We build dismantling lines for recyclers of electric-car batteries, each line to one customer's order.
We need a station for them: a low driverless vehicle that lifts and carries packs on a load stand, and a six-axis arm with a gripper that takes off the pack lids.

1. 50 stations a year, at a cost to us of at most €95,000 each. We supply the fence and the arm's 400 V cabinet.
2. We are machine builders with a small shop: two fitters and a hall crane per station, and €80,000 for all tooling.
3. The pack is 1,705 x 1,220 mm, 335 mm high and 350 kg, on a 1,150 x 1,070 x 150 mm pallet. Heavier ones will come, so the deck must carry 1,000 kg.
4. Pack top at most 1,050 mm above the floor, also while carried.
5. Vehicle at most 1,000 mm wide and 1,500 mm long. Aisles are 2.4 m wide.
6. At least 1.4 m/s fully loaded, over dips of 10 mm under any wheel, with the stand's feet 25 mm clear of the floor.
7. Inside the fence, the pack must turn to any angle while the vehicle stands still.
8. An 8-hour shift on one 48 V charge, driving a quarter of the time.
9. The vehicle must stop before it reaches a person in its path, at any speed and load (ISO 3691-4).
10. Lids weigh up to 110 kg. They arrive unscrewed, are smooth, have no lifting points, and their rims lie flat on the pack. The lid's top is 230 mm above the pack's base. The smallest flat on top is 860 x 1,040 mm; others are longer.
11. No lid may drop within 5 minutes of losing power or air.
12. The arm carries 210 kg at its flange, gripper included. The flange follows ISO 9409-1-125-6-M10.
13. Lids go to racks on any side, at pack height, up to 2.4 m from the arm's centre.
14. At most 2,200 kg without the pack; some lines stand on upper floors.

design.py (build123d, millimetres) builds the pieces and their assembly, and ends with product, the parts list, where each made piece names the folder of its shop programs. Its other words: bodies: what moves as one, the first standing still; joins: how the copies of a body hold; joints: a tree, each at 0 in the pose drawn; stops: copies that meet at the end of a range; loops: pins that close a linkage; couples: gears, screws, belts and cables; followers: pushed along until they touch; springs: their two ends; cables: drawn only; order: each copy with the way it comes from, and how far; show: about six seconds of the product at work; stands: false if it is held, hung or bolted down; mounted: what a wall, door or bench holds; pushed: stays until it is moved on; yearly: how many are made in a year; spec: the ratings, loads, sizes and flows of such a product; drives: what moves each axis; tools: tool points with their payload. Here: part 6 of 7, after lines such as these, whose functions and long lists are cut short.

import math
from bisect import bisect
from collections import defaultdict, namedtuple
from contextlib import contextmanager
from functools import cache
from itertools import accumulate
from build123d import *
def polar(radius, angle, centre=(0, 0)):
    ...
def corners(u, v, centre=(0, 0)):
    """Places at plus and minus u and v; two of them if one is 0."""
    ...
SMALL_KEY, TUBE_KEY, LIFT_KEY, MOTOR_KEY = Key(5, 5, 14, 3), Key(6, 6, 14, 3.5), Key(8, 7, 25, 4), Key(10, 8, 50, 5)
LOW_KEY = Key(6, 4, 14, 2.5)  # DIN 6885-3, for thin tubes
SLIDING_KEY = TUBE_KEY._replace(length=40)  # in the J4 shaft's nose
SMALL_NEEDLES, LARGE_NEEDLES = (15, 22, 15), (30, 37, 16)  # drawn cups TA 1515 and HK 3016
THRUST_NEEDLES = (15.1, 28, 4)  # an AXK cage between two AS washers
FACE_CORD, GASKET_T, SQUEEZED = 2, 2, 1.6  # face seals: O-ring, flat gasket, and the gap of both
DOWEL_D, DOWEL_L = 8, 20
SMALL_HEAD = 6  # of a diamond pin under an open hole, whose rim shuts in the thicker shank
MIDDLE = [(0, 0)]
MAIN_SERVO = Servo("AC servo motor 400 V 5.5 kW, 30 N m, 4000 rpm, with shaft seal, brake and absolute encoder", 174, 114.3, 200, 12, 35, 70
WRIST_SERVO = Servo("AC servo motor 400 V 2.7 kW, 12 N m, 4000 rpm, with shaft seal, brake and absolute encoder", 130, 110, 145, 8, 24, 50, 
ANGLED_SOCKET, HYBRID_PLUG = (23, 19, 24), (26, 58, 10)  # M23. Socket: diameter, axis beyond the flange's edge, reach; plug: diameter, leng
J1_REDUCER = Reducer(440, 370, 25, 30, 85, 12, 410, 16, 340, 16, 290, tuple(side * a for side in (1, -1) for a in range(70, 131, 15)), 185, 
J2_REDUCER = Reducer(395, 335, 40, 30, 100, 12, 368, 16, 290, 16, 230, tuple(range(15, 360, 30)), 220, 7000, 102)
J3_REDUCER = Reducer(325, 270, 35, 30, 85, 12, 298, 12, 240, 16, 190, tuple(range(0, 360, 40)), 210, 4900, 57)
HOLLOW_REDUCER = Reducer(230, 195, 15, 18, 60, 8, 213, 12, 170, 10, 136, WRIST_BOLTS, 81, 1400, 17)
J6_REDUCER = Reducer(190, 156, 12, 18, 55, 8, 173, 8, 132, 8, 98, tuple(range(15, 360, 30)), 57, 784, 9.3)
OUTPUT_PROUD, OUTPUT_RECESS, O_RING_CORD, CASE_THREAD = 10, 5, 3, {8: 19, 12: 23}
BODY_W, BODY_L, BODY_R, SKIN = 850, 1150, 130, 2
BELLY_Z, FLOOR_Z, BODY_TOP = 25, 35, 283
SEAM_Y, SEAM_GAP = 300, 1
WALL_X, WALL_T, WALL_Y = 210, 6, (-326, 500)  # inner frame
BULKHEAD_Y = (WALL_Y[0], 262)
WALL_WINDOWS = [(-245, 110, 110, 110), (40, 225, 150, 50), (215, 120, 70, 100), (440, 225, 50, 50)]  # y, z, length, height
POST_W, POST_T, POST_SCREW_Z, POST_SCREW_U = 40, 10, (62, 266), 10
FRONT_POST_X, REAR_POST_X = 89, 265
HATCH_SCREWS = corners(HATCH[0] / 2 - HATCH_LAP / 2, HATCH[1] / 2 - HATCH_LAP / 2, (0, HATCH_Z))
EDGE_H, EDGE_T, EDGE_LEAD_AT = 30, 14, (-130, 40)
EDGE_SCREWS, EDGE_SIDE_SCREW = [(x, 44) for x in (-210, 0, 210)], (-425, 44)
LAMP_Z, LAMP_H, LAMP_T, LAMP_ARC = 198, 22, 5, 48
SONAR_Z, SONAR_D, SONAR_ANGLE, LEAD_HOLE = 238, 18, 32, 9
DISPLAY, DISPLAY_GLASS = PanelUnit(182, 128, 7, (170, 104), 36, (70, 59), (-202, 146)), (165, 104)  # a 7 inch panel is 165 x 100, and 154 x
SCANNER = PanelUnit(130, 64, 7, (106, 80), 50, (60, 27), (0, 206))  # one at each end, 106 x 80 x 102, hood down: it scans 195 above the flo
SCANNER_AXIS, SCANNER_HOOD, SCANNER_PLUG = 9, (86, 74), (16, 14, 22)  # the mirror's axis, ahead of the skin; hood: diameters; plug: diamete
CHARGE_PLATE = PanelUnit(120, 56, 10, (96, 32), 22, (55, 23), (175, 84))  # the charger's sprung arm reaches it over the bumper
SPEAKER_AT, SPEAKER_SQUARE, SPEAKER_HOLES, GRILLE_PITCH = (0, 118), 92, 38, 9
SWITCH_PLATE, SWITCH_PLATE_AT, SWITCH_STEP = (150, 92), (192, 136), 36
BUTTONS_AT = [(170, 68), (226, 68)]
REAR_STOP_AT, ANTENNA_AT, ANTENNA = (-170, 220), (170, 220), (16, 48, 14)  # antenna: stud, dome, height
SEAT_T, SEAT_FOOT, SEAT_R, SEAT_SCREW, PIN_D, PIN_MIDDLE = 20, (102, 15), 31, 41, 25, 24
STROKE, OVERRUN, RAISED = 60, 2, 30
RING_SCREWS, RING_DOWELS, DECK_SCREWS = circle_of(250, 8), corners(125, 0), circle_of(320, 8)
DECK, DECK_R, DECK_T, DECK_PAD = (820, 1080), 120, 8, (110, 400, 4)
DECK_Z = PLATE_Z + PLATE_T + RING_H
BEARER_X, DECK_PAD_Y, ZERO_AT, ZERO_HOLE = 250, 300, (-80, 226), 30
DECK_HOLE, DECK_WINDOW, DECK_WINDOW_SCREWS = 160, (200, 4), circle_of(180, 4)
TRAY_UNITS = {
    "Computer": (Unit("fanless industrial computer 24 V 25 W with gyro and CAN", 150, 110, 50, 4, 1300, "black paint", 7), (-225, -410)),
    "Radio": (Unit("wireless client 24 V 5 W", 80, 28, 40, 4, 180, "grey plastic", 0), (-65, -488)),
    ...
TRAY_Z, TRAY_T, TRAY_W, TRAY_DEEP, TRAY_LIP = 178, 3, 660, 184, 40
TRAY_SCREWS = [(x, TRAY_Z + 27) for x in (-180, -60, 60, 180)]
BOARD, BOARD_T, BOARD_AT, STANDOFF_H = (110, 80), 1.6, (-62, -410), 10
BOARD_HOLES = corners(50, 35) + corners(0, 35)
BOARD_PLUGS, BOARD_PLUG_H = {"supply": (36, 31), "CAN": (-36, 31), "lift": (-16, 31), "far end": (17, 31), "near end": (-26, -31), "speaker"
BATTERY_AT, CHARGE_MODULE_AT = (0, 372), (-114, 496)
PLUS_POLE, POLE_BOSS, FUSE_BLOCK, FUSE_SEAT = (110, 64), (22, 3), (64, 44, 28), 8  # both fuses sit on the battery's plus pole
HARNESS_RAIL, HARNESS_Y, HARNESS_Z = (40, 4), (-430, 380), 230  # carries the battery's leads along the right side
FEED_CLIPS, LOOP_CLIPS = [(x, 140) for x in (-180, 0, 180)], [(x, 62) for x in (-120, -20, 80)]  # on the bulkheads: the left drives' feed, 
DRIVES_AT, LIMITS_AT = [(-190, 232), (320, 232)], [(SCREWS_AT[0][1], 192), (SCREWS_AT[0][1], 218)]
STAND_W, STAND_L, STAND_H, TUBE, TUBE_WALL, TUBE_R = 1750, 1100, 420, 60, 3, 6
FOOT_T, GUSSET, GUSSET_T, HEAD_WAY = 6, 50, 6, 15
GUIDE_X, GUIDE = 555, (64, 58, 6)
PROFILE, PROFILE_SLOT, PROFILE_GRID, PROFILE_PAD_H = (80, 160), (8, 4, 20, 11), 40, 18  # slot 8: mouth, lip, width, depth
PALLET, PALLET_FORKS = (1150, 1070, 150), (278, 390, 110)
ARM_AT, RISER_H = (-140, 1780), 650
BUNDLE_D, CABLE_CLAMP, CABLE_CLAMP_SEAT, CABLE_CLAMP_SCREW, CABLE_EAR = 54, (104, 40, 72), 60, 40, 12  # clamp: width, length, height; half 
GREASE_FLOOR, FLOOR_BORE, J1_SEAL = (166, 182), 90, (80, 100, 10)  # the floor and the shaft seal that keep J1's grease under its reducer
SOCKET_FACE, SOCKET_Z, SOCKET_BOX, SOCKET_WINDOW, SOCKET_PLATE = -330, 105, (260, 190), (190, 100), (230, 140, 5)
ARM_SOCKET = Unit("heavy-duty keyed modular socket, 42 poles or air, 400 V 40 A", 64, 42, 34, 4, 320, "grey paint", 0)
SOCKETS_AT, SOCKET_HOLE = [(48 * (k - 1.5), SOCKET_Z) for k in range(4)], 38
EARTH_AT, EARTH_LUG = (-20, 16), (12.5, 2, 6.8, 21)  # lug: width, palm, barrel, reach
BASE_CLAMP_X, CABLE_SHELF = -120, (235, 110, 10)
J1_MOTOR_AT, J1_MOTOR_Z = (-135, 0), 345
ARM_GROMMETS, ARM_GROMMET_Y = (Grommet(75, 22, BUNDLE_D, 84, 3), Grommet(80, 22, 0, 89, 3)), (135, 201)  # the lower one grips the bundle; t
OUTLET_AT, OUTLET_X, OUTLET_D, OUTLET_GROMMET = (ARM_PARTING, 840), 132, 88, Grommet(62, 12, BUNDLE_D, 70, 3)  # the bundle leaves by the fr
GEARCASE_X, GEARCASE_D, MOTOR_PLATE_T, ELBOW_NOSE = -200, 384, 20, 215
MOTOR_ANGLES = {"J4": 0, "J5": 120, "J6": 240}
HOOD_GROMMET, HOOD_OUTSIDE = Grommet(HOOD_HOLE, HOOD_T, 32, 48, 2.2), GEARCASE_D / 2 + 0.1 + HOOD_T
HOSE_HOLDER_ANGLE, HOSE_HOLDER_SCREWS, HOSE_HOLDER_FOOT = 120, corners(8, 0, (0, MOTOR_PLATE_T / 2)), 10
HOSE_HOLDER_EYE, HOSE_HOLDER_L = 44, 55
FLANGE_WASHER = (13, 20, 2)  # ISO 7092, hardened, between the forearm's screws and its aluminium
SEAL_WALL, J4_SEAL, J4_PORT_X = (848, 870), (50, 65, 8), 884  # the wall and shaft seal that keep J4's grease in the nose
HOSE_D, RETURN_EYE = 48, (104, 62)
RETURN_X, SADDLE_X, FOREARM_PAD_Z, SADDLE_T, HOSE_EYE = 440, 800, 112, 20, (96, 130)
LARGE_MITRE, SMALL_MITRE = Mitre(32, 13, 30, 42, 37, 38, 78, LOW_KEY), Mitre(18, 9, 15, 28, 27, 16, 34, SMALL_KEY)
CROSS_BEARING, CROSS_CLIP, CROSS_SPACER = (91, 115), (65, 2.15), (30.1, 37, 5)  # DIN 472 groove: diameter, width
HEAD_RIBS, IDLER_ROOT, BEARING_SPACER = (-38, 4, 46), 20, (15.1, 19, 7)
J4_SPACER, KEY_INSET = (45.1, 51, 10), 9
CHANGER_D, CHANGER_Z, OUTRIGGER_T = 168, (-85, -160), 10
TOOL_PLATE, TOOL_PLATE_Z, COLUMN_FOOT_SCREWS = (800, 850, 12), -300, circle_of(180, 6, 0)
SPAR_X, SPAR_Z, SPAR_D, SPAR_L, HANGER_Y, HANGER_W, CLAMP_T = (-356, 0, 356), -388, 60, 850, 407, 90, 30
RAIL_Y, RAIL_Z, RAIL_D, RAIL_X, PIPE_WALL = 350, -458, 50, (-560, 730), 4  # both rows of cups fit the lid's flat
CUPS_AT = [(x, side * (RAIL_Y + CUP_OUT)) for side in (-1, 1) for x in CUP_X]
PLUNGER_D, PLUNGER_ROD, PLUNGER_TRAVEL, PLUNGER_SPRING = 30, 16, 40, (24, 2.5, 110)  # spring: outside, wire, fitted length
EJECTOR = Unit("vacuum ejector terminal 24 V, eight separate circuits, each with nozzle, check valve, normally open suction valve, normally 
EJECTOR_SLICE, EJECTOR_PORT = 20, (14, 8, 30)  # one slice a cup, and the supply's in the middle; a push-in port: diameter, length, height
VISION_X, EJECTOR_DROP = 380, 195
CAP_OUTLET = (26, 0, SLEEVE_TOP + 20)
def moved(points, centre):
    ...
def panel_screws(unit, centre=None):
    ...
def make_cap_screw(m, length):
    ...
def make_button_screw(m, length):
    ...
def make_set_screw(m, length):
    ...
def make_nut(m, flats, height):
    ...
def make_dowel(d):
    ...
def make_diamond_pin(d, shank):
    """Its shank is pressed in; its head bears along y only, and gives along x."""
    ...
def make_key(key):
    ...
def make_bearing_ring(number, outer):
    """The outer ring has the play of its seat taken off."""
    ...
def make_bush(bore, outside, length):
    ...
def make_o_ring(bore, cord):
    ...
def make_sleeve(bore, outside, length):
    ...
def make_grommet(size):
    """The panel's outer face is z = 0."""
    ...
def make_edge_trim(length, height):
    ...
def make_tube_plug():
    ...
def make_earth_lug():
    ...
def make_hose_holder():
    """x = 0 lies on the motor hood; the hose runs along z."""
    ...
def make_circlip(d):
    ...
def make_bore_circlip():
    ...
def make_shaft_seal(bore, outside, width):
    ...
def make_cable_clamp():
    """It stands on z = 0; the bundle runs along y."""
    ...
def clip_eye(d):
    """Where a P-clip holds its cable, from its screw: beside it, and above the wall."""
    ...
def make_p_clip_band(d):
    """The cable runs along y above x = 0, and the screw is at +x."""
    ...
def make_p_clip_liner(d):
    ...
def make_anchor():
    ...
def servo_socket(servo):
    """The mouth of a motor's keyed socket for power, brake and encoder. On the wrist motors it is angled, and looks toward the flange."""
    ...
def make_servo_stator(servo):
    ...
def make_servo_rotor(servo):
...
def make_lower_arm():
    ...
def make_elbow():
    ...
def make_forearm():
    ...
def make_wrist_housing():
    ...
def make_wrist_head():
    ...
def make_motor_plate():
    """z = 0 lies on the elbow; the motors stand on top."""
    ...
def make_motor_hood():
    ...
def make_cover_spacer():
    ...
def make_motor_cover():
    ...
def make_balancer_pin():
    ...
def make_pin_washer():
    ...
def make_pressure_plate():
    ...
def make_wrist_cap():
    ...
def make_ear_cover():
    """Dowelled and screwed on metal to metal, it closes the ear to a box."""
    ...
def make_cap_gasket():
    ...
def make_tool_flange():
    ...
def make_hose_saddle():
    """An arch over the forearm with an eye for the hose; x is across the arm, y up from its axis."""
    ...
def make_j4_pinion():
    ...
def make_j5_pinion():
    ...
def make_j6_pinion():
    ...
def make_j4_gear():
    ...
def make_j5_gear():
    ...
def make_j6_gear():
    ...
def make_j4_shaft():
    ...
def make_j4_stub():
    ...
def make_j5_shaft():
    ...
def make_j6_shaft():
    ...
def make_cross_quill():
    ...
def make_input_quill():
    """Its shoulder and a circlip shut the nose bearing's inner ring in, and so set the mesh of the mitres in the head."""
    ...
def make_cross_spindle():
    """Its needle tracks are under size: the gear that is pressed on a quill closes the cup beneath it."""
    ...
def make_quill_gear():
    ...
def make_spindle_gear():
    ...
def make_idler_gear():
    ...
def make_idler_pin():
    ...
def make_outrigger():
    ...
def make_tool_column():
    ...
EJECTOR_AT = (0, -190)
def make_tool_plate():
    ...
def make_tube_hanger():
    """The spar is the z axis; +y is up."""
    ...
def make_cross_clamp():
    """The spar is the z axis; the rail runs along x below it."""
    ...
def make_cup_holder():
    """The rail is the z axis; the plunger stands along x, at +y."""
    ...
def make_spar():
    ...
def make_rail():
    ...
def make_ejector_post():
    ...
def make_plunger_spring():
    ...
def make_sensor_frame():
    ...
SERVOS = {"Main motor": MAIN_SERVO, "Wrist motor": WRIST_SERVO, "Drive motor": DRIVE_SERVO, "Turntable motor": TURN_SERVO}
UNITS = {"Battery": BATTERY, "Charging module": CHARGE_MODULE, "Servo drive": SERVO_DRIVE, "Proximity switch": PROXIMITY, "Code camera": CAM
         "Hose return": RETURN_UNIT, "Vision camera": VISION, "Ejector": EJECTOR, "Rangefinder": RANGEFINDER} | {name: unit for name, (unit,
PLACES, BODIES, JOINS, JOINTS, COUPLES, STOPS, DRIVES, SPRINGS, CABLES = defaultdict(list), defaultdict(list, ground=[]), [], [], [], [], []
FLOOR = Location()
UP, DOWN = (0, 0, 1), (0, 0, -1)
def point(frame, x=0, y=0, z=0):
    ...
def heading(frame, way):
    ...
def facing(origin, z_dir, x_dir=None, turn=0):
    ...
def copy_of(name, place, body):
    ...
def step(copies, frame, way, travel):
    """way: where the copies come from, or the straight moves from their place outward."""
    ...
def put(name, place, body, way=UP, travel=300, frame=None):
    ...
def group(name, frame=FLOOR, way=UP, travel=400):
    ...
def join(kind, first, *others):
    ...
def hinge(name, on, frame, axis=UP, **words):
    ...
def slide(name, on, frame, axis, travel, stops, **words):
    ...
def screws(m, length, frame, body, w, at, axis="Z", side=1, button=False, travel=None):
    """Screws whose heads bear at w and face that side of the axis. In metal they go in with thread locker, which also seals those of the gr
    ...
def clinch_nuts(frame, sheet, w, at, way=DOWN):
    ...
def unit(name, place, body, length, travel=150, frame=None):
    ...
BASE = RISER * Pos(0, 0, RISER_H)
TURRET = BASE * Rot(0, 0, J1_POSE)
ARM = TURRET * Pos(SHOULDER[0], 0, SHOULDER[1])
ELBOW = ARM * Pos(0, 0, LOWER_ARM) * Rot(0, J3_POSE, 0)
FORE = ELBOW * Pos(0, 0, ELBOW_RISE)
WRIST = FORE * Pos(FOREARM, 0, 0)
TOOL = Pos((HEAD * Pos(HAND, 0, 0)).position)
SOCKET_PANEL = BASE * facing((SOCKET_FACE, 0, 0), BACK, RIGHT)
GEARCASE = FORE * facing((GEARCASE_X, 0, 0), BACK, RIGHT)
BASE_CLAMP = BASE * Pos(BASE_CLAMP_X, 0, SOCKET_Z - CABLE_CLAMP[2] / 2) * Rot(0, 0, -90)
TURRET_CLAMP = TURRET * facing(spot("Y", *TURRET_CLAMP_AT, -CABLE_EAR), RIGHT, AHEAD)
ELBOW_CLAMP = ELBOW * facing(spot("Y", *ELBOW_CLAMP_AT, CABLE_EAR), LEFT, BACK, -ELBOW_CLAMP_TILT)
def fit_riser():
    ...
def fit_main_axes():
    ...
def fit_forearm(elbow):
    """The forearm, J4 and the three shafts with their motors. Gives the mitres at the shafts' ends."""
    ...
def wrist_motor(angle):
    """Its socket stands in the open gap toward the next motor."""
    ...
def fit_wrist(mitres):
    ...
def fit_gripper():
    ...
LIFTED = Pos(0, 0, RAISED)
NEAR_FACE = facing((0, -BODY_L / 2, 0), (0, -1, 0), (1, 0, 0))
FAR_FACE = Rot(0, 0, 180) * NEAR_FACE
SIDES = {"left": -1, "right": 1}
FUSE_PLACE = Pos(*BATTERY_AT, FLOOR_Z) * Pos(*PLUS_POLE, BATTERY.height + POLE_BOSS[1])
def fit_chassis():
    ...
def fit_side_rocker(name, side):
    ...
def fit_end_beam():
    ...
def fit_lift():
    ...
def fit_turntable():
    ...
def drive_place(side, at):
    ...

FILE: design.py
def limit_place(at):
    return facing((WALL_X, *at), (-1, 0, 0), (0, -1, 0))


def fit_servo_drives():
    for side in SIDES.values():
        for at in DRIVES_AT:
            unit("Servo drive", drive_place(side, at), "vehicle", 8, frame=FLOOR)


def fit_tray():
    top = TRAY_Z + TRAY_T
    with group("tray"):
        clinch_nuts(FLOOR, put("Tray", FLOOR, "vehicle"), TRAY_Z, TRAY_NUTS)
    screws(6, 10, FLOOR, "vehicle", WALL_Y[0] - TRAY_T, TRAY_SCREWS, "Y", -1, button=True)
    for name, (_, at) in TRAY_UNITS.items():
        unit(name, Pos(*at, top), "vehicle", 10)
    step([copy_of("Standoff", Pos(*at, top), "vehicle") for at in moved(BOARD_HOLES, BOARD_AT)], FLOOR, UP, 120)
    put("Interface board", Pos(*BOARD_AT, top + STANDOFF_H), "vehicle")
    screws(3, 6, FLOOR, "vehicle", top + STANDOFF_H + BOARD_T, moved(BOARD_HOLES, BOARD_AT))
    unit("Charging module", Pos(*CHARGE_MODULE_AT, FLOOR_Z), "vehicle", 10, 300)
    unit("Battery", Pos(*BATTERY_AT, FLOOR_Z), "vehicle", 12, 300)
    put("Fuse", FUSE_PLACE, "vehicle")
    screws(8, 20, FUSE_PLACE, "vehicle", FUSE_SEAT, MIDDLE)


def fit_switch(name, place, panel, knob=False):
    """A switch or sensor through a panel, with its nut behind."""
    parts = step([copy_of(name, place, "vehicle")] + ([copy_of(f"{name} knob", place, "isolator")] if knob else []), place, UP, 80)
    put(f"{name} nut", place * Pos(0, 0, -panel - 6), "vehicle", DOWN, 60)
    if knob:
        hinge("isolator", "vehicle", place, holds_by=parts)


def fit_stop_button(joint, place, panel):
    parts = step([copy_of("Stop button body", place, "vehicle"), copy_of("Stop button head", place, joint)], place, UP, 80)
    put("Stop button nut", place * Pos(0, 0, STOP_BUTTON_PANEL - panel), "vehicle", DOWN, 60)
    put("Stop button contacts", place, "vehicle", DOWN, 60)
    slide(joint, "vehicle", place * Pos(0, 0, STOP_BUTTON_RISE), DOWN, [0, STOP_BUTTON_TRAVEL], [], holds_by=parts)


def fit_panel_unit(name, size, face, *inserts):
    place = face * Pos(*size.at)
    step([copy_of(name, place, "vehicle")] + [copy_of(f"{name} {part}", place, "vehicle") for part in inserts], place, UP, 80)
    screws(4, 8, face, "vehicle", -SKIN, panel_screws(size), side=-1)


def fit_end(name, turn, post_x):
    frame = Rot(0, 0, turn)
    face = frame * NEAR_FACE
    with group(name.lower(), frame, (0, -1, 0)):
        shell = put(name, frame, "vehicle")
        put("Safety edge", frame, "vehicle", DOWN, 60)
        screws(6, 10, face, "vehicle", -SKIN, EDGE_SCREWS, side=-1, button=True)
        for side in SIDES.values():
            screws(6, 10, frame, "vehicle", side * (BODY_W / 2 - SKIN), [EDGE_SIDE_SCREW], "X", -side, button=True)
            corner = frame * Pos(side * (BODY_W / 2 - BODY_R), BODY_R - BODY_L / 2, LAMP_Z) * Rot(0, 0, side * 45 - 90)
            join("glue", put("Corner lamp", corner * Rot(0, 0, -LAMP_ARC / 2), "vehicle", (1, 0, 0), 50, corner), shell)
            fit_switch("Sonar", frame * on_corner(side, SONAR_ANGLE, SONAR_Z).location, SKIN + 0.8)
        fit_panel_unit("Scanner", SCANNER, face, "window")
        if turn:
            fit_switch("Antenna", face * Pos(*ANTENNA_AT), SKIN)
            fit_panel_unit("Charging plate", CHARGE_PLATE, face)
            fit_stop_button("far stop button", face * Pos(*REAR_STOP_AT), SKIN)
        else:
            fit_panel_unit("Display", DISPLAY, face, "glass")
            put("Speaker", face * Pos(*SPEAKER_AT, -SKIN), "vehicle", DOWN)
            screws(4, 8, face, "vehicle", 0, corners(SPEAKER_HOLES, SPEAKER_HOLES, SPEAKER_AT), button=True)
            plate = face * Pos(*SWITCH_PLATE_AT)
            put("Switch plate", plate, "vehicle")
            fit_stop_button("near stop button", plate * Pos(-SWITCH_STEP, 0, SKIN), 2 * SKIN)
            fit_switch("Isolator", plate * Pos(SWITCH_STEP, 0, SKIN), 2 * SKIN, knob=True)
            for at in BUTTONS_AT:
                fit_switch("Push button", face * Pos(*at), SKIN)
    screws(5, 10, face, "vehicle", 0, end_screws(post_x), button=True)
    for side in SIDES.values():
        screws(5, 10, frame, "vehicle", side * BODY_W / 2, [(-SEAM_Y - POST_SCREW_U, z) for z in POST_SCREW_Z], "X", side, button=True)


def fit_covers():
    fit_end("Near shell", 0, FRONT_POST_X)
    fit_end("Far shell", 180, REAR_POST_X)
    for side in SIDES.values():
        frame = facing((side * (BODY_W / 2 - SKIN), 0, 0), (side, 0, 0), (0, side, 0))
        with group(f"side panel {side + 2}", frame, UP, 300):
            clinch_nuts(frame, put("Side panel", frame, "vehicle"), 0, HATCH_SCREWS)
        screws(5, 10, frame, "vehicle", SKIN, SIDE_SCREWS, button=True)
        put("Hatch", frame * Pos(0, 0, SKIN), "vehicle")
        screws(4, 8, frame, "vehicle", 2 * SKIN, HATCH_SCREWS, button=True)
    put("Top cover", Pos(0, 0, BODY_TOP), "vehicle")
    screws(5, 10, FLOOR, "vehicle", BODY_TOP + SKIN, SIDE_POSTS + END_POSTS, button=True)
    frame = LIFTED * Pos(0, 0, DECK_Z)
    with group("deck"):
        deck = put("Deck", frame, "turntable")
        for at in corners(BEARER_X, DECK_PAD_Y):
            join("glue", put("Deck pad", frame * Pos(*at, DECK_T), "turntable"), deck)
        step([copy_of("Locating pin", frame * Pos(*at, DECK_T), "turntable") for at in corners(BEARER_X, 0)], FLOOR, UP, 60)
        screws(8, 16, frame, "turntable", 0, corners(BEARER_X, 0), side=-1, button=True)
        join("press", put("Blanking plug", frame * Pos(*ZERO_AT, DECK_T), "turntable", travel=30), deck)
        put("Deck window", frame * Pos(0, 0, -DECK_WINDOW[1]), "turntable", DOWN, 60)
        screws(4, 10, frame, "turntable", -DECK_WINDOW[1], DECK_WINDOW_SCREWS, side=-1, button=True)
    screws(8, 20, frame, "turntable", DECK_T, DECK_SCREWS, button=True)


# ---------------------------------------------------------------- the stand and its load
def fit_stand():
    """The stand only lies on the deck, over two pins. Below half stroke it stays on its legs, and the deck draws the pins right out of it."""
    body = "stand"
    slide(body, "turntable", LIFTED * Pos(BEARER_X, 0, DECK_Z + DECK_T + DECK_PAD[2]), UP, [0, RAISED + OVERRUN], [], lifts_off=True, comes_out=True, holds_by="load")
    with group("stand"):
        beams = step([copy_of("Long beam", Pos(0, y, BEAM_Z), body) for y in (-LEG_Y, LEG_Y)], FLOOR, UP, 100)
        for x in (-BEARER_X, BEARER_X):
            join("weld", put("Bearer", Pos(x, 0, BEAM_Z), body), *beams)
        for side in SIDES.values():
            legs = [join("weld", put("Leg", Pos(side * LEG_X, y), body, (side, 0, 0)), tube) for y, tube in zip((-LEG_Y, LEG_Y), beams)]
            join("weld", put("Side beam", Pos(side * LEG_X, 0, BEAM_Z) * Rot(0, 0, 90 - 90 * side), body), *legs)
            for end, leg, tube in zip((-1, 1), legs, beams):
                join("weld", leg, put("Leg cap", Pos(side * LEG_X, end * LEG_Y), body, DOWN), put("Leg cap", Pos(side * LEG_X, end * LEG_Y, STAND_H - FOOT_T), body))
                corner = facing((side * (LEG_X - TUBE / 2), end * (LEG_Y + 18) + side * GUSSET_T / 2, STAND_H - TUBE), (0, -side, 0), (-side, 0, 0))
                join("weld", put("Stand gusset", corner, body, (1, 1, 0), 60), leg, tube)
                guide = facing((side * GUIDE_X, end * (PALLET[1] / 2 + 2), STAND_H), (0, end, 0), (-end, 0, 0))
                join("weld", put("Pallet guide", guide, body, frame=FLOOR), tube)
        for side in SIDES.values():
            for support, x, y, middle, under, upright in (("Profile pad", PAD_X, PAD_Y, UPRIGHT_X, STAND_H + PROFILE_PAD_H, True), ("Profile post", PROFILE_POST_X, LEG_Y, FLAT_X, FLAT_Z, False)):
                at = corners(0, y, (side * x, 0))
                step([copy_of(support, Pos(*p, STAND_H), body) for p in at], FLOOR, UP, 200)
                put("Guide profile", facing((side * middle, 0, under + PROFILE[upright] / 2), (0, -1, 0), (1, 0, 0) if upright else UP), body, frame=FLOOR)
                for p in at:
                    put("Slot nut", Pos(*p, under + PROFILE_SLOT[1]), body, (0, math.copysign(1, p[1]), 0), 200)
                screws(8, under + 12 - STAND_H, FLOOR, body, STAND_H - TUBE_WALL, at, side=-1, travel=200)
    pallet = join("rests", put("Pallet", Pos(0, 0, STAND_H), body), *beams)
    join("rests", put("Pack", FLOOR, body), pallet)


MOUNTED = fit_riser()
ELBOW_COPY, BALANCER_LOOP = fit_main_axes()
fit_wrist(fit_forearm(ELBOW_COPY))
fit_gripper()
JOINTS.append({"name": "travel", "type": "slide", "on": "ground", "moves": "vehicle", "at": [0, 0, 0], "axis": [0, -1, 0], "range": [0, 2000], "lifts_off": True})
with group("loaded vehicle", FLOOR, (0, -1, 0), 2000):
    fit_chassis()
    for rocker_name, rocker_side in SIDES.items():
        fit_side_rocker(rocker_name, rocker_side)
    fit_end_beam()
    screws(8, 25, FLOOR, "vehicle", FLOOR_Z + SEAT_FOOT[1], SEAT_SCREWS_AT)
    fit_servo_drives()
    fit_lift()
    fit_turntable()
    fit_tray()
    fit_covers()
    fit_stand()


# ================================================================ cables and hoses
Port = namedtuple("Port", "body at way")  # where a cable ends, and the way that it leaves
MOTOR_LEAD, PLUS_LEAD, POWER_LEAD, SIGNAL_LEAD, SAFETY_LEAD = "orange plastic", "red plastic", "black rubber", "grey plastic", "yellow plastic"
BEND = 3.4  # diameters


def port(frame, at, way, body="vehicle"):
    return Port(body, Vector(point(frame, *at)), Vector(heading(frame, way)))


def plug(name, number=1, u=0, v=0, body="vehicle"):
    mouth, way = unit_socket(UNITS[name])
    return port(PLACES[name][number - 1], mouth + (u, v, 0), way, body)


def motor_plug(title, number, body):
    return port(PLACES[f"{title} brake"][number - 1], servo_socket(SERVOS[title]), (0, 1, 0), body)


def behind(name, number, deep, u=0):
    return port(PLACES[name][number - 1], (u, 0, -deep), DOWN)


def board_plug(name, u=0):
    return port(PLACES["Interface board"][0] * Pos(*BOARD_PLUGS[name]), (u, 0, BOARD_T + BOARD_PLUG_H), UP)


def lamp_plug(number):
    return port(PLACES["Corner lamp"][number - 1] * Rot(0, 0, LAMP_ARC / 2), (BODY_R, 0, 0), (-1, 0, 0))


def on(body, frame, *places):
    return [(body, Vector(point(frame, *p))) for p in places]


def out_of(end, length):
    return [(end.body, end.at), (end.body, end.at + end.way * length)]


def into(end, length):
    return out_of(end, length)[::-1]


def cable(d, finish, line, radius=0):
    """A cable along a line of (body, place), with its corners rounded."""
    legs = [b - a for (_, a), (_, b) in zip(line, line[1:])]
    ways = [leg.normalized() for leg in legs]
    turns = [0, *(math.tan(math.radians(a.get_angle(b) / 2)) for a, b in zip(ways, ways[1:])), 0]
    through = [(*line[0], ways[0])]
    for k, (body, corner) in enumerate(line[1:-1], 1):
        reach = turns[k] * min(radius or BEND * d, *((legs[i].length - 1) / (turns[i] + turns[i + 1] + 1e-9) for i in (k - 1, k)))
        through += [(body, corner - ways[k - 1] * reach, ways[k - 1])] * (reach > 0.5) + [(body, corner + ways[k] * reach, ways[k])]
    through.append((*line[-1], ways[-1]))
    CABLES.append({"d": d, "finish": finish, "through": [[body, [round(c, 2) for c in at], [round(c, 4) for c in way]] for body, at, way in through]})

def strand(trunk, shift):
    """The line of one cable of a bundle, which begins shift away from the bundle's middle."""
    ways = [(b - a).normalized() for (_, a), (_, b) in zip(trunk, trunk[1:])]
    line = [(trunk[0][0], trunk[0][1] + shift)]
    for (body, corner), way, onward in zip(trunk[1:], ways, ways[1:] + ways[-1:]):
        line.append((body, line[-1][1] + way * ((corner - line[-1][1]).dot(way + onward) / way.dot(way + onward))))
    return line


def lead(d, finish, start, end, legs):
    """A lead in the vehicle. legs: each is an axis and where it ends, or the axis alone if it ends in line with the far plug; a comma joins two into a slant."""
    line = out_of(start, 8 * d)[:1 + (max(map(abs, start.way)) < 0.99)]
    for k, leg in enumerate(legs.split()):
        place = list(line[-1][1])
        for word in leg.split(","):
            axis = "xyz".index(word[0])
            place[axis] = float(word[1:] or tuple(end.at)[axis])
        line.append((end.body if k else start.body, Vector(place)))
    cable(d, finish, line + [end[:2]])


def wire_arm():
    """Six motor cables and the tool line, all made to twist 360 degrees a metre, do so over 0.9 m between the clamps of base and turret.
    They loop over J2, rise in the lower arm, leave by its front edge and hang in a loop of 1.2 m to the elbow's clamp."""
    clamped = lambda body, frame, before, past: on(body, frame, (0, -before, CABLE_CLAMP[2] / 2), (0, past, CABLE_CLAMP[2] / 2))
    riser = clamped("ground", BASE_CLAMP, 55, -BASE_CLAMP_X) + on("turret", TURRET, (0, 0, 420)) + clamped("turret", TURRET_CLAMP, 50, 250)
    trunk = (riser + on("lower arm", ARM, (-10, -90, 430), (0, -40, 290), (0, 226, 290), (0, 268, 560), (20, 268, 720), (20, *OUTLET_AT), (OUTLET_X + 100, *OUTLET_AT))
             + on("forearm", ARM, (OUTLET_X + 100, 110, 600)) + clamped("forearm", ELBOW_CLAMP, 385, 170))
    inlet = lambda number, u=0, v=0: port(SOCKET_PANEL * Pos(*SOCKETS_AT[number - 1]), (u, v, SOCKET_PLATE[2]), DOWN, "ground")

    def feed(number, seat_angle, angle, spread=20):
        return out_of(inlet(number, *polar(spread * 0.42, seat_angle)), 35) + strand(trunk, Vector(heading(BASE, (0, *polar(spread, angle)))))

    def branch(line, z):
        """A cable that leaves the bundle above the turret's clamp."""
        return line[:len(riser) + 1] + [("turret", Vector(*tuple(line[len(riser)][1])[:2], RISER_H + z))]
    j1, j2, j3 = (motor_plug("Main motor", k, body) for k, body in enumerate(("turret", "turret", "forearm"), 1))
    cable(14, POWER_LEAD, branch(feed(3, 120, 120), 940) + on("turret", TURRET, (-30, -150, 940), (J1_MOTOR_AT[0], -180, 700)) + into(j1, 70))
    cable(14, POWER_LEAD, branch(feed(3, 0, 180), 930) + on("turret", TURRET, (110, -200, 930), (120, -322, 800)) + into(j2, 80))
    cable(14, POWER_LEAD, feed(3, 240, 240) + on("forearm", ELBOW, (-250, -60, -10)) + into(j3, 130), 55)
    for motor_angle, (seat_angle, angle) in zip(MOTOR_ANGLES.values(), ((300, 300), (60, 60), (180, 0))):
        bay, mouth = GEARCASE * Rot(0, 0, motor_angle), servo_socket(WRIST_SERVO)
        tail = port(wrist_motor(motor_angle), mouth + (0, 0, HYBRID_PLUG[1] - HYBRID_PLUG[2]), UP, "forearm")
        _, y, z = point(FORE.inverse() * bay, 9)
        inside = on("forearm", bay, (9, 0, 205), (*polar(66, 60), 128), (*polar(66, 60), 47)) + into(tail, 38)
        cable(11, POWER_LEAD, feed(1, seat_angle, angle) + on("forearm", FORE, (-330, y + 20, -235 - z), (-500 - z, y, -235 - z), (-500 - z, y, z)) + inside, 55)
    cable(18, POWER_LEAD, feed(2, 0, 0, 0) + on("forearm", FORE, (-330, HOSE_START[1], -250), (-460, HOSE_START[1], -140), (-460, HOSE_START[1], 90), (-350, *HOSE_START[1:]), HOSE_START), 61)
    for number, v in ((3, -13), (1, 13)):
        cable(4, PLUS_LEAD, out_of(inlet(4, 0, v), 30) + [("ground", inlet(number, 24 * (4 - number), (4.5 - number) * v).at + inlet(4).way * 40)] + into(inlet(number, 8 * (v < 0), v), 30))
    (u, v), (_, _, barrel, reach), socket = EARTH_AT, EARTH_LUG, SOCKETS_AT[2][0]
    cable(6, "#8fbf26 plastic", on("ground", SOCKET_PANEL, (u + reach, v, barrel / 2), (socket, v, barrel / 2), (socket, 44, 24), (socket, SOCKET_Z - ARM_SOCKET.width / 2, 24)))


HOSE_START = (GEARCASE_X - HOSE_HOLDER_L - 10, *polar(HOOD_OUTSIDE + HOSE_HOLDER_EYE, 180 - HOSE_HOLDER_ANGLE))


def wire_gripper():
    master, plate = CHANGER_D / 2 + 39, CHANGER_Z[0] - 23
    eye, carriage = (SADDLE_X, *HOSE_EYE), (RETURN_X, RETURN_EYE[0], FOREARM_PAD_Z + RETURN_EYE[1])
    along = lambda at, x: (at[0] + x, *at[1:])
    cable(HOSE_D, POWER_LEAD, on("forearm", FORE, HOSE_START, along(HOSE_START, 220), along(carriage, -110), along(carriage, 90), along(eye, -70), along(eye, 70))
          + on("wrist", WRIST, (-250, 150, 60)) + on("gripper", TOOL, (-15, 235, -60), (430, 500, 135), (390, 0, -56), (master, 0, -56)), 150)
    cable(20, POWER_LEAD, on("forearm", FORE, (-60, 130, 210), (300, 270, 200), (600, 345, 150), (SADDLE_X + 150, 180, 70))
          + on("wrist", WRIST, (-180, 190, 0)) + on("gripper", TOOL, (CHANGER_D / 2 + 14, 130, 60), (CHANGER_D / 2 + 14, 130, -56), (CHANGER_D / 2 + 14, 40, -56)), 200)
    ejector = TOOL_PLATE_Z - TOOL_PLATE[2] - EJECTOR_DROP
    module = lambda x, side: port(TOOL, (x, 40 * side, plate), (0, side, 0), "gripper")
    for d, x, y in ((12, 114, EJECTOR_AT[1] - 22), (6, 104, EJECTOR_AT[1] + 25)):
        cable(d, POWER_LEAD, out_of(module(x, -1), -40 - y) + on("gripper", TOOL, (x, y, -340), (36, y, -450), (36, y, ejector)), 60)
    cable(7, POWER_LEAD, out_of(module(112, 1), 40) + into(plug("Vision camera", body="gripper"), 35))
    cable(5, POWER_LEAD, out_of(module(-110, -1), RAIL_Y - 105) + on("gripper", TOOL, (-110, 65 - RAIL_Y, -340), (-460, 65 - RAIL_Y, -340), (-460, -130 - RAIL_Y, -340)) + into(plug("Rangefinder", body="gripper"), 148), 40)
    for number, (x, y) in enumerate(CUPS_AT, 1):
        lane = EJECTOR_AT[1] + ejector_slice(x, y)
        outlet = port(PLACES["Plunger cap"][number - 1], CAP_OUTLET, (1, 0, 0), f"cup {number}")
        bay = EJECTOR.width / 2 + (56 if x > SPAR_X[2] else 40)  # two hoses keep out of the camera's view
        way = [(x, 190), (bay, 190 if x > SPAR_X[2] else 120), (bay, lane)] if min(x, y) > 0 else [(x, lane)]
        level = ejector - EJECTOR_PORT[2]
        cable(8, "black plastic", out_of(outlet, 110) + on("gripper", TOOL, *((*p, level) for p in way), (math.copysign(EJECTOR.width / 2 + EJECTOR_PORT[1], x), lane, level)), 30)


def wire_vehicle():
    left_wheel, turntable, right_wheel, lift = (lambda u, v, number=number: plug("Servo drive", number, u, v) for number in range(1, 5))
    tray = lambda name, u=0, v=0: plug(name, 1, u, v)
    edge = lambda face: port(face, (*EDGE_LEAD_AT, 0), DOWN)
    stop = lambda number: behind("Stop button contacts", number, STOP_BUTTON_DEEP)
    scanner = lambda number: port(PLACES["Scanner"][number - 1], (0, SCANNER_PLUG[2], -SCANNER.deep - SCANNER_PLUG[1]), DOWN)
    beside, above = clip_eye(8)
    fuse = lambda side, v: port(FUSE_PLACE, (side * FUSE_BLOCK[0] / 2, v, HARNESS_Z - beside - FUSE_PLACE.position.Z), (side, 0, 0))
    rail_x, feed_y, feed_z = HARNESS_X - above, BULKHEAD_Y[0] - clip_eye(10)[1], FEED_CLIPS[0][1] + clip_eye(10)[0]
    # The turntable motor's lead takes the stroke in a loop that lies flat on the far bulkhead, and runs on in clips below the gears.
    socket, loop_y, loop_z, end = motor_plug("Turntable motor", 1, "lift"), BULKHEAD_Y[1] - above, LOOP_CLIPS[0][1] - beside, turntable(0, -16)
    cable(8, MOTOR_LEAD, out_of(socket, 18) + on("lift", FLOOR, (95, loop_y, socket.at.Z), (150, loop_y, socket.at.Z))
          + on("vehicle", FLOOR, (150, loop_y, loop_z), (-150, loop_y, loop_z), (-185, 228, 100), (-250, 228, 100), (-250, 228, 180), (-325, 228, 190)) + into(end, 59))
    for d, finish, start, end, legs in (
            (9, MOTOR_LEAD, motor_plug("Drive motor", 1, "left rocker"), left_wheel(0, 16), "z y-100 x-335 y"),
            (9, MOTOR_LEAD, motor_plug("Drive motor", 2, "right rocker"), right_wheel(0, -16), "z y-100 x335 y"),
            (9, MOTOR_LEAD, motor_plug("Drive motor", 3, "vehicle"), lift(0, 16), "z x100 y-25 x270 y160 x300,y220 y"),
            (8, PLUS_LEAD, fuse(1, 12), behind("Isolator", 1, 47, 5), f"x{rail_x} y-496 z x"),
            (8, PLUS_LEAD, behind("Isolator", 1, 47, -5), tray("Contactor", 5, -17), "y-500 x130 y-565 z265 x y"),
            (8, POWER_LEAD, tray("Battery", 4, 5), tray("Contactor", -5, -17), f"z{HARNESS_Z + beside} y435 x{rail_x} y x355 x305,z262 x"),
            (11, POWER_LEAD, behind("Charging plate", 1, CHARGE_PLATE.deep), tray("Charging module", 0, 12), "y z160 x"),
            (6, PLUS_LEAD, fuse(-1, 0), tray("Charging module", 4, -12), "x y"),
            (6, POWER_LEAD, tray("Battery", -3, -12), tray("Charging module", -4, -12), "z245 x y"),
            (11, POWER_LEAD, tray("Branch fuses", 4, 16), right_wheel(3, -5), "z275 x350 y-295 z160 y z"),
            (11, POWER_LEAD, tray("Branch fuses", 4, 3), left_wheel(3, -5), f"z263 x375 y{feed_y} z{feed_z} x-345 z y"),
            (11, POWER_LEAD, right_wheel(-3, 5), lift(3, 0), "x310 z150 x385 z y"),
            (11, POWER_LEAD, left_wheel(-3, 5), turntable(3, 0), "x-315 y-140 z155 y-65 z250 y140 y200,z y"),
            (8, PLUS_LEAD, tray("Contactor", 5, 17), tray("Branch fuses", -6, 10), "z260 x210 y-385 x y"),
            (8, POWER_LEAD, tray("Contactor", -5, 8), tray("Branch fuses", -6, -3), "z265 y-535 x y"),
            (8, PLUS_LEAD, tray("Contactor", 5, -7), tray("Branch fuses", 5, -10), "z275 y-525 x y"),
            (8, POWER_LEAD, tray("Contactor", -5, -8), tray("Branch fuses", -5, -18), "z275 y-535 x y"),
            (6, POWER_LEAD, tray("Branch fuses", 5, -19), tray("Converter", 5, -15), "z250 x y"),
            (5, POWER_LEAD, tray("Converter", -5, 15), tray("Computer", 5, 18), "z275 y-425 x y"),
            (5, POWER_LEAD, tray("Converter", -5, 0), board_plug("supply"), "z265 y-425 x y"),
            (5, POWER_LEAD, tray("Converter", -5, -15), tray("Safety controller", 5, 18), "z255 y x"),
            (5, SAFETY_LEAD, tray("Safety controller", 5, -6), tray("Contactor", 5, 5), "z260 x175 y-505 x210 y x"),
            (5, SAFETY_LEAD, stop(1), tray("Safety controller", 5, -18), "y-510 z100 y-555 x z275 y"),
            (5, SAFETY_LEAD, stop(2), tray("Safety controller", -5, 18), "y460 x220 z275 y-480 x y"),
            (4, SAFETY_LEAD, edge(NEAR_FACE), tray("Safety controller", -5, -18), "y-555 x z275 y"),
            (4, SAFETY_LEAD, edge(FAR_FACE), tray("Safety controller", -5, -6), "y510 x220 y-320 z265 y x"),
            (6, SAFETY_LEAD, scanner(1), tray("Safety controller", 0, 0), "y-420 z270 x y"),
            (6, SAFETY_LEAD, scanner(2), tray("Safety controller", -5, 6), "y450 x-275 z270 y x"),
            (4, SAFETY_LEAD, behind("Push button", 2, 26), tray("Safety controller", 0, -12), "y-535 x170 z260 y x"),
            (5, SAFETY_LEAD, tray("Safety controller", 5, 6), right_wheel(4, 16), "z260 y-355 x285 y-320 z y"),
            (5, SAFETY_LEAD, right_wheel(-5, 16), lift(4, -16), "x285 y-30 z y"),
            (5, SAFETY_LEAD, lift(-5, -16), turntable(-5, 16), "x285 z160 y240 x-285 y z"),
            (5, SAFETY_LEAD, turntable(4, 16), left_wheel(-5, -16), "x-305 y-60 z y"),
            (5, SIGNAL_LEAD, left_wheel(4, -16), tray("Computer", -5, 18), "x-320 z275 y x"),
            (5, SIGNAL_LEAD, board_plug("CAN"), tray("Computer", 5, 6), "z265 y-440 x y"),
            (5, SIGNAL_LEAD, tray("Radio"), tray("Computer", 5, -6), "z270 x-195 y x"),
            (5, SIGNAL_LEAD, tray("Safety controller", 0, 12), tray("Computer", 5, -18), "z260 y-395 x45 y x"),
            (4, POWER_LEAD, behind("Antenna", 1, 16), tray("Radio", 6, 5), "y545 z260 x-265 y x"),
            (5, SIGNAL_LEAD, behind("Display", 1, DISPLAY.deep), tray("Computer", -5, -18), "y-492 x y-525 z275 y"),
            (5, SIGNAL_LEAD, plug("Code camera", 1), tray("Computer", -5, 6), "y45 z210 x-65 y-210 z260 y x"),
            (5, SIGNAL_LEAD, plug("Code camera", 2), tray("Computer", -5, -6), "x50 z170 y-210 z260 x15 y x"),
            (4, SIGNAL_LEAD, plug("Proximity switch", 1), board_plug("lift", 6), "y-30 x y-205 z230 y"),
            (4, SIGNAL_LEAD, plug("Proximity switch", 2), board_plug("lift", 0), "y-15 x90 y-205 z250 x y"),
            (4, SIGNAL_LEAD, plug("Proximity switch", 3, body="lift"), board_plug("lift", -6), "x-150 z205 x y-205 z230 y"),
            (4, SIGNAL_LEAD, behind("Sonar", 1, 30), board_plug("near end", -12), "y x"),
            (4, SIGNAL_LEAD, lamp_plug(1), board_plug("near end", -6), "z245 y x"),
            (4, SIGNAL_LEAD, behind("Push button", 1, 26), board_plug("near end", 0), "y-522 x140 z155 x z225 y"),
            (4, SIGNAL_LEAD, lamp_plug(2), board_plug("near end", 6), "z165 x y-555 z225 y"),
            (4, SIGNAL_LEAD, behind("Sonar", 2, 30), board_plug("near end", 12), "x y"),
            (4, SIGNAL_LEAD, behind("Sonar", 3, 30), board_plug("far end", 9), "z275 y-340 z185 x z220 y"),
            (4, SIGNAL_LEAD, lamp_plug(3), board_plug("far end", 3), "y485 z275 y-345 z190 x z220 y"),
            (4, SIGNAL_LEAD, lamp_plug(4), board_plug("far end", -3), "z275 x-260 y-330 x y"),
            (4, SIGNAL_LEAD, behind("Sonar", 4, 30), board_plug("far end", -9), "z275 y-335 z220 x y"),
            (4, SIGNAL_LEAD, behind("Speaker", 1, 38), board_plug("speaker"), "y-520 x-68 z240 y x")):
        lead(d, finish, start, end, legs)


wire_arm()
wire_gripper()
wire_vehicle()


if __name__ == "__main__":
    assembly = Compound(children=[
        PLACES["Riser floor plate"][0] * make_riser_floor_plate(),  # Riser floor plate-1
        *[place * make_riser_wall() for place in PLACES["Riser wall"]],  # Riser wall
        *[place * make_riser_rib() for place in PLACES["Riser rib"]],  # Riser rib
        PLACES["Riser top plate"][0] * make_riser_top_plate(),  # Riser top plate-1
        *[place * make_anchor() for place in PLACES["Anchor"]],  # Anchor
        PLACES["Base"][0] * make_base(),  # Base-1
        *[place * make_cap_screw(20, 60) for place in PLACES["Cap screw M20x60"]],  # Cap screw M20x60
        PLACES["Socket plate"][0] * make_socket_plate(),  # Socket plate-1
        PLACES["Cable shelf"][0] * make_cable_shelf(),  # Cable shelf-1
        *[place * make_cable_clamp() for place in PLACES["Cable clamp"]],  # Cable clamp
        *[place * make_cap_screw(8, 70) for place in PLACES["Cap screw M8x70"]],  # Cap screw M8x70
        *[place * make_cap_screw(5, 12) for place in PLACES["Cap screw M5x12"]],  # Cap screw M5x12
        *[place * make_unit(UNITS["Arm socket"]) for place in PLACES["Arm socket"]],  # Arm socket
        *[place * make_cap_screw(4, 8) for place in PLACES["Cap screw M4x8"]],  # Cap screw M4x8
        PLACES["Encoder cell box"][0] * make_unit(UNITS["Encoder cell box"]),  # Encoder cell box-1
        PLACES["Earth lug"][0] * make_earth_lug(),  # Earth lug-1
        PLACES["Cap screw M8x12"][0] * make_cap_screw(8, 12),  # Cap screw M8x12-1
        PLACES["Stop dog"][0] * make_stop_dog(),  # Stop dog-1
        PLACES["Stop plate"][0] * make_stop_plate(),  # Stop plate-1
        PLACES["J1 reducer case"][0] * make_reducer_case(J1_REDUCER),  # J1 reducer case-1
        PLACES["J1 reducer output"][0] * make_reducer_output(J1_REDUCER),  # J1 reducer output-1
        PLACES["O-ring 365x3"][0] * make_o_ring(365, O_RING_CORD),  # O-ring 365x3-1
        *[place * make_dowel(8) for place in PLACES["Dowel 8"]],  # Dowel 8
        *[place * make_diamond_pin(DOWEL_D, DOWEL_D) for place in PLACES["Diamond pin 8"]],  # Diamond pin 8
        *[place * make_diamond_pin(SMALL_HEAD, DOWEL_D) for place in PLACES["Diamond pin 6"]],  # Diamond pin 6
        *[place * make_cap_screw(12, 50) for place in PLACES["Cap screw M12x50"]],  # Cap screw M12x50
        PLACES["Turret"][0] * make_turret(),  # Turret-1
        PLACES["Guard tube"][0] * make_guard_tube(),  # Guard tube-1
        PLACES["O-ring 82x2"][0] * make_o_ring(82, FACE_CORD),  # O-ring 82x2-1
        PLACES["Centre tube"][0] * make_centre_tube(),  # Centre tube-1
        PLACES["J1 seal"][0] * make_shaft_seal(*J1_SEAL),  # J1 seal-1
        PLACES["J1 stop pin"][0] * make_j1_stop_pin(),  # J1 stop pin-1
        PLACES["J2 stop pin"][0] * make_j2_stop_pin(),  # J2 stop pin-1
        PLACES["J1 buffer"][0] * make_stop_buffer("J1"),  # J1 buffer-1
        *[place * make_stop_buffer("J2") for place in PLACES["Stop buffer"]],  # Stop buffer
        *[place * make_buffer_bush() for place in PLACES["Buffer bush"]],  # Buffer bush
        *[place * make_circlip(50) for place in PLACES["Circlip 50"]],  # Circlip 50
        *[place * make_set_screw(10, 16) for place in PLACES["Set screw M10x16"]],  # Set screw M10x16
        *[place * make_cap_screw(16, 55) for place in PLACES["Cap screw M16x55"]],  # Cap screw M16x55
        *[place * make_cap_screw(8, 80) for place in PLACES["Cap screw M8x80"]],  # Cap screw M8x80
        *[place * make_servo_stator(MAIN_SERVO) for place in PLACES["Main motor stator"]],  # Main motor stator
        *[place * make_servo_rotor(MAIN_SERVO) for place in PLACES["Main motor rotor"]],  # Main motor rotor
        *[place * make_servo_brake(MAIN_SERVO) for place in PLACES["Main motor brake"]],  # Main motor brake
        *[place * make_servo_encoder(MAIN_SERVO) for place in PLACES["Main motor encoder"]],  # Main motor encoder
        *[place * make_o_ring(115, FACE_CORD) for place in PLACES["O-ring 115x2"]],  # O-ring 115x2
        PLACES["J1 reducer input"][0] * make_input_gear("J1"),  # J1 reducer input-1
        *[place * make_cap_screw(12, 40) for place in PLACES["Cap screw M12x40"]],  # Cap screw M12x40
        *[place * make_cap_screw(12, 30) for place in PLACES["Cap screw M12x30"]],  # Cap screw M12x30
        PLACES["J2 reducer case"][0] * make_reducer_case(J2_REDUCER),  # J2 reducer case-1
        PLACES["J2 reducer output"][0] * make_reducer_output(J2_REDUCER),  # J2 reducer output-1
        PLACES["O-ring 330x3"][0] * make_o_ring(330, O_RING_CORD),  # O-ring 330x3-1
        PLACES["Lower arm"][0] * make_lower_arm(),  # Lower arm-1
        PLACES["Grommet 75"][0] * make_grommet(ARM_GROMMETS[0]),  # Grommet 75-1
        *[place * make_set_screw(10, 10) for place in PLACES["Set screw M10x10"]],  # Set screw M10x10
        PLACES["Grommet 80"][0] * make_grommet(ARM_GROMMETS[1]),  # Grommet 80-1
        PLACES["Grommet 62"][0] * make_grommet(OUTLET_GROMMET),  # Grommet 62-1
        PLACES["J2 reducer input"][0] * make_input_gear("J2"),  # J2 reducer input-1
        *[place * make_cover_spacer() for place in PLACES["Cover spacer"]],  # Cover spacer
        *[place * make_motor_cover() for place in PLACES["Motor cover"]],  # Motor cover
        *[place * make_cap_screw(6, 50) for place in PLACES["Cap screw M6x50"]],  # Cap screw M6x50
        PLACES["Balancer barrel"][0] * make_balancer_barrel(),  # Balancer barrel-1
        PLACES["Balancer rod"][0] * make_balancer_rod(),  # Balancer rod-1
        *[place * make_balancer_pin() for place in PLACES["Balancer pin"]],  # Balancer pin
        *[place * make_pin_washer() for place in PLACES["Pin washer"]],  # Pin washer
        PLACES["Cap screw M10x180"][0] * make_cap_screw(10, 180),  # Cap screw M10x180-1
        PLACES["Cap screw M10x25"][0] * make_cap_screw(10, 25),  # Cap screw M10x25-1
        PLACES["Elbow"][0] * make_elbow(),  # Elbow-1
        PLACES["J3 stop pin"][0] * make_j3_stop_pin(),  # J3 stop pin-1
        PLACES["J3 reducer case"][0] * make_reducer_case(J3_REDUCER),  # J3 reducer case-1
        PLACES["J3 reducer output"][0] * make_reducer_output(J3_REDUCER),  # J3 reducer output-1
        PLACES["O-ring 265x3"][0] * make_o_ring(265, O_RING_CORD),  # O-ring 265x3-1
        PLACES["J3 reducer input"][0] * make_input_gear("J3"),  # J3 reducer input-1
        PLACES["Forearm"][0] * make_forearm(),  # Forearm-1
        PLACES["Shaft seal"][0] * make_shaft_seal(*J4_SEAL),  # Shaft seal-1
        *[place * make_reducer_case(HOLLOW_REDUCER) for place in PLACES["Wrist reducer case"]],  # Wrist reducer case
        *[place * make_reducer_output(HOLLOW_REDUCER) for place in PLACES["Wrist reducer output"]],  # Wrist reducer output
        *[place * make_input_sleeve() for place in PLACES["Wrist reducer input"]],  # Wrist reducer input
        *[place * make_o_ring(190, O_RING_CORD) for place in PLACES["O-ring 190x3"]],  # O-ring 190x3
        *[place * make_cap_screw(8, 30) for place in PLACES["Cap screw M8x30"]],  # Cap screw M8x30
        *[place * make_bearing_ring("6006", outer=False) for place in PLACES["Bearing 6006 inner"]],  # Bearing 6006 inner
        *[place * make_bearing_ring("6006", outer=True) for place in PLACES["Bearing 6006 outer"]],  # Bearing 6006 outer
        *[place * make_sleeve(*FLANGE_WASHER) for place in PLACES["Flange washer"]],  # Flange washer
        PLACES["J4 shaft"][0] * make_j4_shaft(),  # J4 shaft-1
        PLACES["J4 stub"][0] * make_j4_stub(),  # J4 stub-1
        PLACES["Needle bearing 30"][0] * make_bush(*LARGE_NEEDLES),  # Needle bearing 30-1
        PLACES["Bearing 61909 inner"][0] * make_bearing_ring("61909", outer=False),  # Bearing 61909 inner-1
        PLACES["Bearing 61909 outer"][0] * make_bearing_ring("61909", outer=True),  # Bearing 61909 outer-1
        PLACES["J4 spacer"][0] * make_sleeve(*J4_SPACER),  # J4 spacer-1
        PLACES["Key 6x40"][0] * make_key(SLIDING_KEY),  # Key 6x40-1
        PLACES["Key 6x14"][0] * make_key(TUBE_KEY),  # Key 6x14-1
        *[place * make_key(LOW_KEY) for place in PLACES["Low key 6x14"]],  # Low key 6x14
        PLACES["J4 gear"][0] * make_j4_gear(),  # J4 gear-1
        PLACES["J5 shaft"][0] * make_j5_shaft(),  # J5 shaft-1
        *[place * make_bush(*SMALL_NEEDLES) for place in PLACES["Needle bearing 15"]],  # Needle bearing 15
        PLACES["J5 gear"][0] * make_j5_gear(),  # J5 gear-1
        *[place * make_mitre(LARGE_MITRE) for place in PLACES["Large mitre"]],  # Large mitre
        PLACES["J6 shaft"][0] * make_j6_shaft(),  # J6 shaft-1
        PLACES["Bearing 61702 inner"][0] * make_bearing_ring("61702", outer=False),  # Bearing 61702 inner-1
        PLACES["Bearing 61702 outer"][0] * make_bearing_ring("61702", outer=True),  # Bearing 61702 outer-1
        *[place * make_key(SMALL_KEY) for place in PLACES["Key 5x14"]],  # Key 5x14
        PLACES["J6 gear"][0] * make_j6_gear(),  # J6 gear-1
        *[place * make_sleeve(*BEARING_SPACER) for place in PLACES["Bearing spacer"]],  # Bearing spacer
        PLACES["Bearing 6002 inner"][0] * make_bearing_ring("6002", outer=False),  # Bearing 6002 inner-1
        PLACES["Bearing 6002 outer"][0] * make_bearing_ring("6002", outer=True),  # Bearing 6002 outer-1
        *[place * make_sleeve(*THRUST_NEEDLES) for place in PLACES["Thrust bearing"]],  # Thrust bearing
        *[place * make_mitre(SMALL_MITRE) for place in PLACES["Small mitre"]],  # Small mitre
        PLACES["Motor plate"][0] * make_motor_plate(),  # Motor plate-1
        *[place * make_cap_screw(10, 35) for place in PLACES["Cap screw M10x35"]],  # Cap screw M10x35
        *[place * make_servo_stator(WRIST_SERVO) for place in PLACES["Wrist motor stator"]],  # Wrist motor stator
        *[place * make_servo_rotor(WRIST_SERVO) for place in PLACES["Wrist motor rotor"]],  # Wrist motor rotor
        *[place * make_servo_brake(WRIST_SERVO) for place in PLACES["Wrist motor brake"]],  # Wrist motor brake
        *[place * make_servo_encoder(WRIST_SERVO) for place in PLACES["Wrist motor encoder"]],  # Wrist motor encoder
        *[place * make_hybrid_plug() for place in PLACES["Hybrid plug"]],  # Hybrid plug
        *[place * make_o_ring(110, FACE_CORD) for place in PLACES["O-ring 110x2"]],  # O-ring 110x2
        PLACES["J4 pinion"][0] * make_j4_pinion(),  # J4 pinion-1
        *[place * make_set_screw(6, 10) for place in PLACES["Set screw M6x10"]],  # Set screw M6x10
        PLACES["J5 pinion"][0] * make_j5_pinion(),  # J5 pinion-1
        PLACES["J6 pinion"][0] * make_j6_pinion(),  # J6 pinion-1
        PLACES["Motor hood"][0] * make_motor_hood(),  # Motor hood-1
        PLACES["Grommet 40"][0] * make_grommet(HOOD_GROMMET),  # Grommet 40-1
        *[place * make_button_screw(5, 10) for place in PLACES["Button screw M5x10"]],  # Button screw M5x10
        PLACES["Hose holder"][0] * make_hose_holder(),  # Hose holder-1
        *[place * make_cap_screw(6, 20) for place in PLACES["Cap screw M6x20"]],  # Cap screw M6x20
        PLACES["Hose return"][0] * make_unit(UNITS["Hose return"]),  # Hose return-1
        *[place * make_cap_screw(8, 16) for place in PLACES["Cap screw M8x16"]],  # Cap screw M8x16
        PLACES["Hose saddle"][0] * make_hose_saddle(),  # Hose saddle-1
        PLACES["Wrist housing"][0] * make_wrist_housing(),  # Wrist housing-1
        PLACES["Cross quill"][0] * make_cross_quill(),  # Cross quill-1
        PLACES["Bearing 3206 inner"][0] * make_bearing_ring("3206", outer=False),  # Bearing 3206 inner-1
        PLACES["Bearing 3206 outer"][0] * make_bearing_ring("3206", outer=True),  # Bearing 3206 outer-1
        PLACES["Quill spacer"][0] * make_sleeve(*CROSS_SPACER),  # Quill spacer-1
        PLACES["Bore circlip"][0] * make_bore_circlip(),  # Bore circlip-1
        *[place * make_quill_gear() for place in PLACES["Quill gear"]],  # Quill gear
        PLACES["Idler pin"][0] * make_idler_pin(),  # Idler pin-1
        *[place * make_bearing_ring("6202", outer=False) for place in PLACES["Bearing 6202 inner"]],  # Bearing 6202 inner
        *[place * make_bearing_ring("6202", outer=True) for place in PLACES["Bearing 6202 outer"]],  # Bearing 6202 outer
        *[place * make_idler_gear() for place in PLACES["Idler gear"]],  # Idler gear
        *[place * make_cross_spindle() for place in PLACES["Cross spindle"]],  # Cross spindle
        *[place * make_spindle_gear() for place in PLACES["Spindle gear"]],  # Spindle gear
        *[place * make_wrist_cap() for place in PLACES["Wrist cap"]],  # Wrist cap
        *[place * make_cap_gasket() for place in PLACES["Cap gasket"]],  # Cap gasket
        *[place * make_button_screw(5, 16) for place in PLACES["Button screw M5x16"]],  # Button screw M5x16
        PLACES["Input quill"][0] * make_input_quill(),  # Input quill-1
        PLACES["Circlip 30"][0] * make_circlip(30),  # Circlip 30-1
        *[place * make_pressure_plate() for place in PLACES["Pressure plate"]],  # Pressure plate
        *[place * make_cap_screw(8, 35) for place in PLACES["Cap screw M8x35"]],  # Cap screw M8x35
        PLACES["Ear cover"][0] * make_ear_cover(),  # Ear cover-1
        *[place * make_cap_screw(8, 25) for place in PLACES["Cap screw M8x25"]],  # Cap screw M8x25
        PLACES["Wrist head"][0] * make_wrist_head(),  # Wrist head-1
        PLACES["Bearing 3202 inner"][0] * make_bearing_ring("3202", outer=False),  # Bearing 3202 inner-1
        PLACES["Bearing 3202 outer"][0] * make_bearing_ring("3202", outer=True),  # Bearing 3202 outer-1
        PLACES["J6 reducer case"][0] * make_reducer_case(J6_REDUCER),  # J6 reducer case-1
        PLACES["J6 reducer output"][0] * make_reducer_output(J6_REDUCER),  # J6 reducer output-1
        PLACES["J6 reducer input"][0] * make_j6_input_shaft(),  # J6 reducer input-1
        PLACES["O-ring 151x3"][0] * make_o_ring(151, O_RING_CORD),  # O-ring 151x3-1
        PLACES["Tool flange"][0] * make_tool_flange(),  # Tool flange-1
        PLACES["Diamond pin 10"][0] * make_diamond_pin(10, 10),  # Diamond pin 10-1
        PLACES["Changer master"][0] * make_changer_master(),  # Changer master-1
        *[place * make_cap_screw(10, 30) for place in PLACES["Cap screw M10x30"]],  # Cap screw M10x30
        *[place * make_spar() for place in PLACES["Spar"]],  # Spar
        *[place * make_rail() for place in PLACES["Rail"]],  # Rail
        *[place * make_cup_holder() for place in PLACES["Cup holder"]],  # Cup holder
        *[place * make_cap_screw(8, 50) for place in PLACES["Cap screw M8x50"]],  # Cap screw M8x50

        *[place * make_cross_clamp() for place in PLACES["Cross clamp"]],  # Cross clamp
        *[place * make_cap_screw(8, 55) for place in PLACES["Cap screw M8x55"]],  # Cap screw M8x55
        *[place * make_tube_plug() for place in PLACES["Tube plug"]],  # Tube plug
        *[place * make_tube_hanger() for place in PLACES["Tube hanger"]],  # Tube hanger
        *[place * make_cap_screw(8, 60) for place in PLACES["Cap screw M8x60"]],  # Cap screw M8x60
        *[place * make_plunger_sleeve() for place in PLACES["Plunger sleeve"]],  # Plunger sleeve
        *[place * make_nut(PLUNGER_D, 41, 10) for place in PLACES["Plunger nut"]],  # Plunger nut
        *[place * make_plunger_rod() for place in PLACES["Plunger rod"]],  # Plunger rod
        *[place * make_plunger_spring() for place in PLACES["Plunger spring"]],  # Plunger spring
        *[place * make_suction_cup() for place in PLACES["Suction cup"]],  # Suction cup
        *[place * make_plunger_cap() for place in PLACES["Plunger cap"]],  # Plunger cap
        PLACES["Tool plate"][0] * make_tool_plate(),  # Tool plate-1
        *[place * make_ejector_post() for place in PLACES["Ejector post"]],  # Ejector post
        PLACES["Ejector"][0] * make_ejector(),  # Ejector-1
        *[place * make_cap_screw(6, 16) for place in PLACES["Cap screw M6x16"]],  # Cap screw M6x16
        PLACES["Sensor frame"][0] * make_sensor_frame(),  # Sensor frame-1
        PLACES["Rangefinder"][0] * make_unit(UNITS["Rangefinder"]),  # Rangefinder-1
        PLACES["Tool column"][0] * make_tool_column(),  # Tool column-1
        PLACES["Outrigger"][0] * make_outrigger(),  # Outrigger-1
        PLACES["Changer plate"][0] * make_changer_plate(),  # Changer plate-1
        *[place * make_cap_screw(10, 40) for place in PLACES["Cap screw M10x40"]],  # Cap screw M10x40
        PLACES["Vision camera"][0] * make_unit(UNITS["Vision camera"]),  # Vision camera-1
        *[place * make_cap_screw(6, 12) for place in PLACES["Cap screw M6x12"]],  # Cap screw M6x12
        PLACES["Belly plate"][0] * make_belly_plate(),  # Belly plate-1
        *[place * make_frame_wall() for place in PLACES["Frame wall"]],  # Frame wall
        *[place * make_bulkhead() for place in PLACES["Bulkhead"]],  # Bulkhead
        *[place * make_post() for place in PLACES["Post"]],  # Post
        PLACES["Harness rail"][0] * make_harness_rail(),  # Harness rail-1
        *[place * make_p_clip_band(8) for place in PLACES["P-clip 8"]],  # P-clip 8
        *[place * make_p_clip_liner(8) for place in PLACES["P-clip 8 liner"]],  # P-clip 8 liner
        *[place * make_p_clip_band(10) for place in PLACES["P-clip 10"]],  # P-clip 10
        *[place * make_p_clip_liner(10) for place in PLACES["P-clip 10 liner"]],  # P-clip 10 liner
        *[place * make_button_screw(5, 8) for place in PLACES["Button screw M5x8"]],  # Button screw M5x8
        *[place * make_edge_trim(*WALL_WINDOWS[1][2:]) for place in PLACES["Edge trim 150x50"]],  # Edge trim 150x50
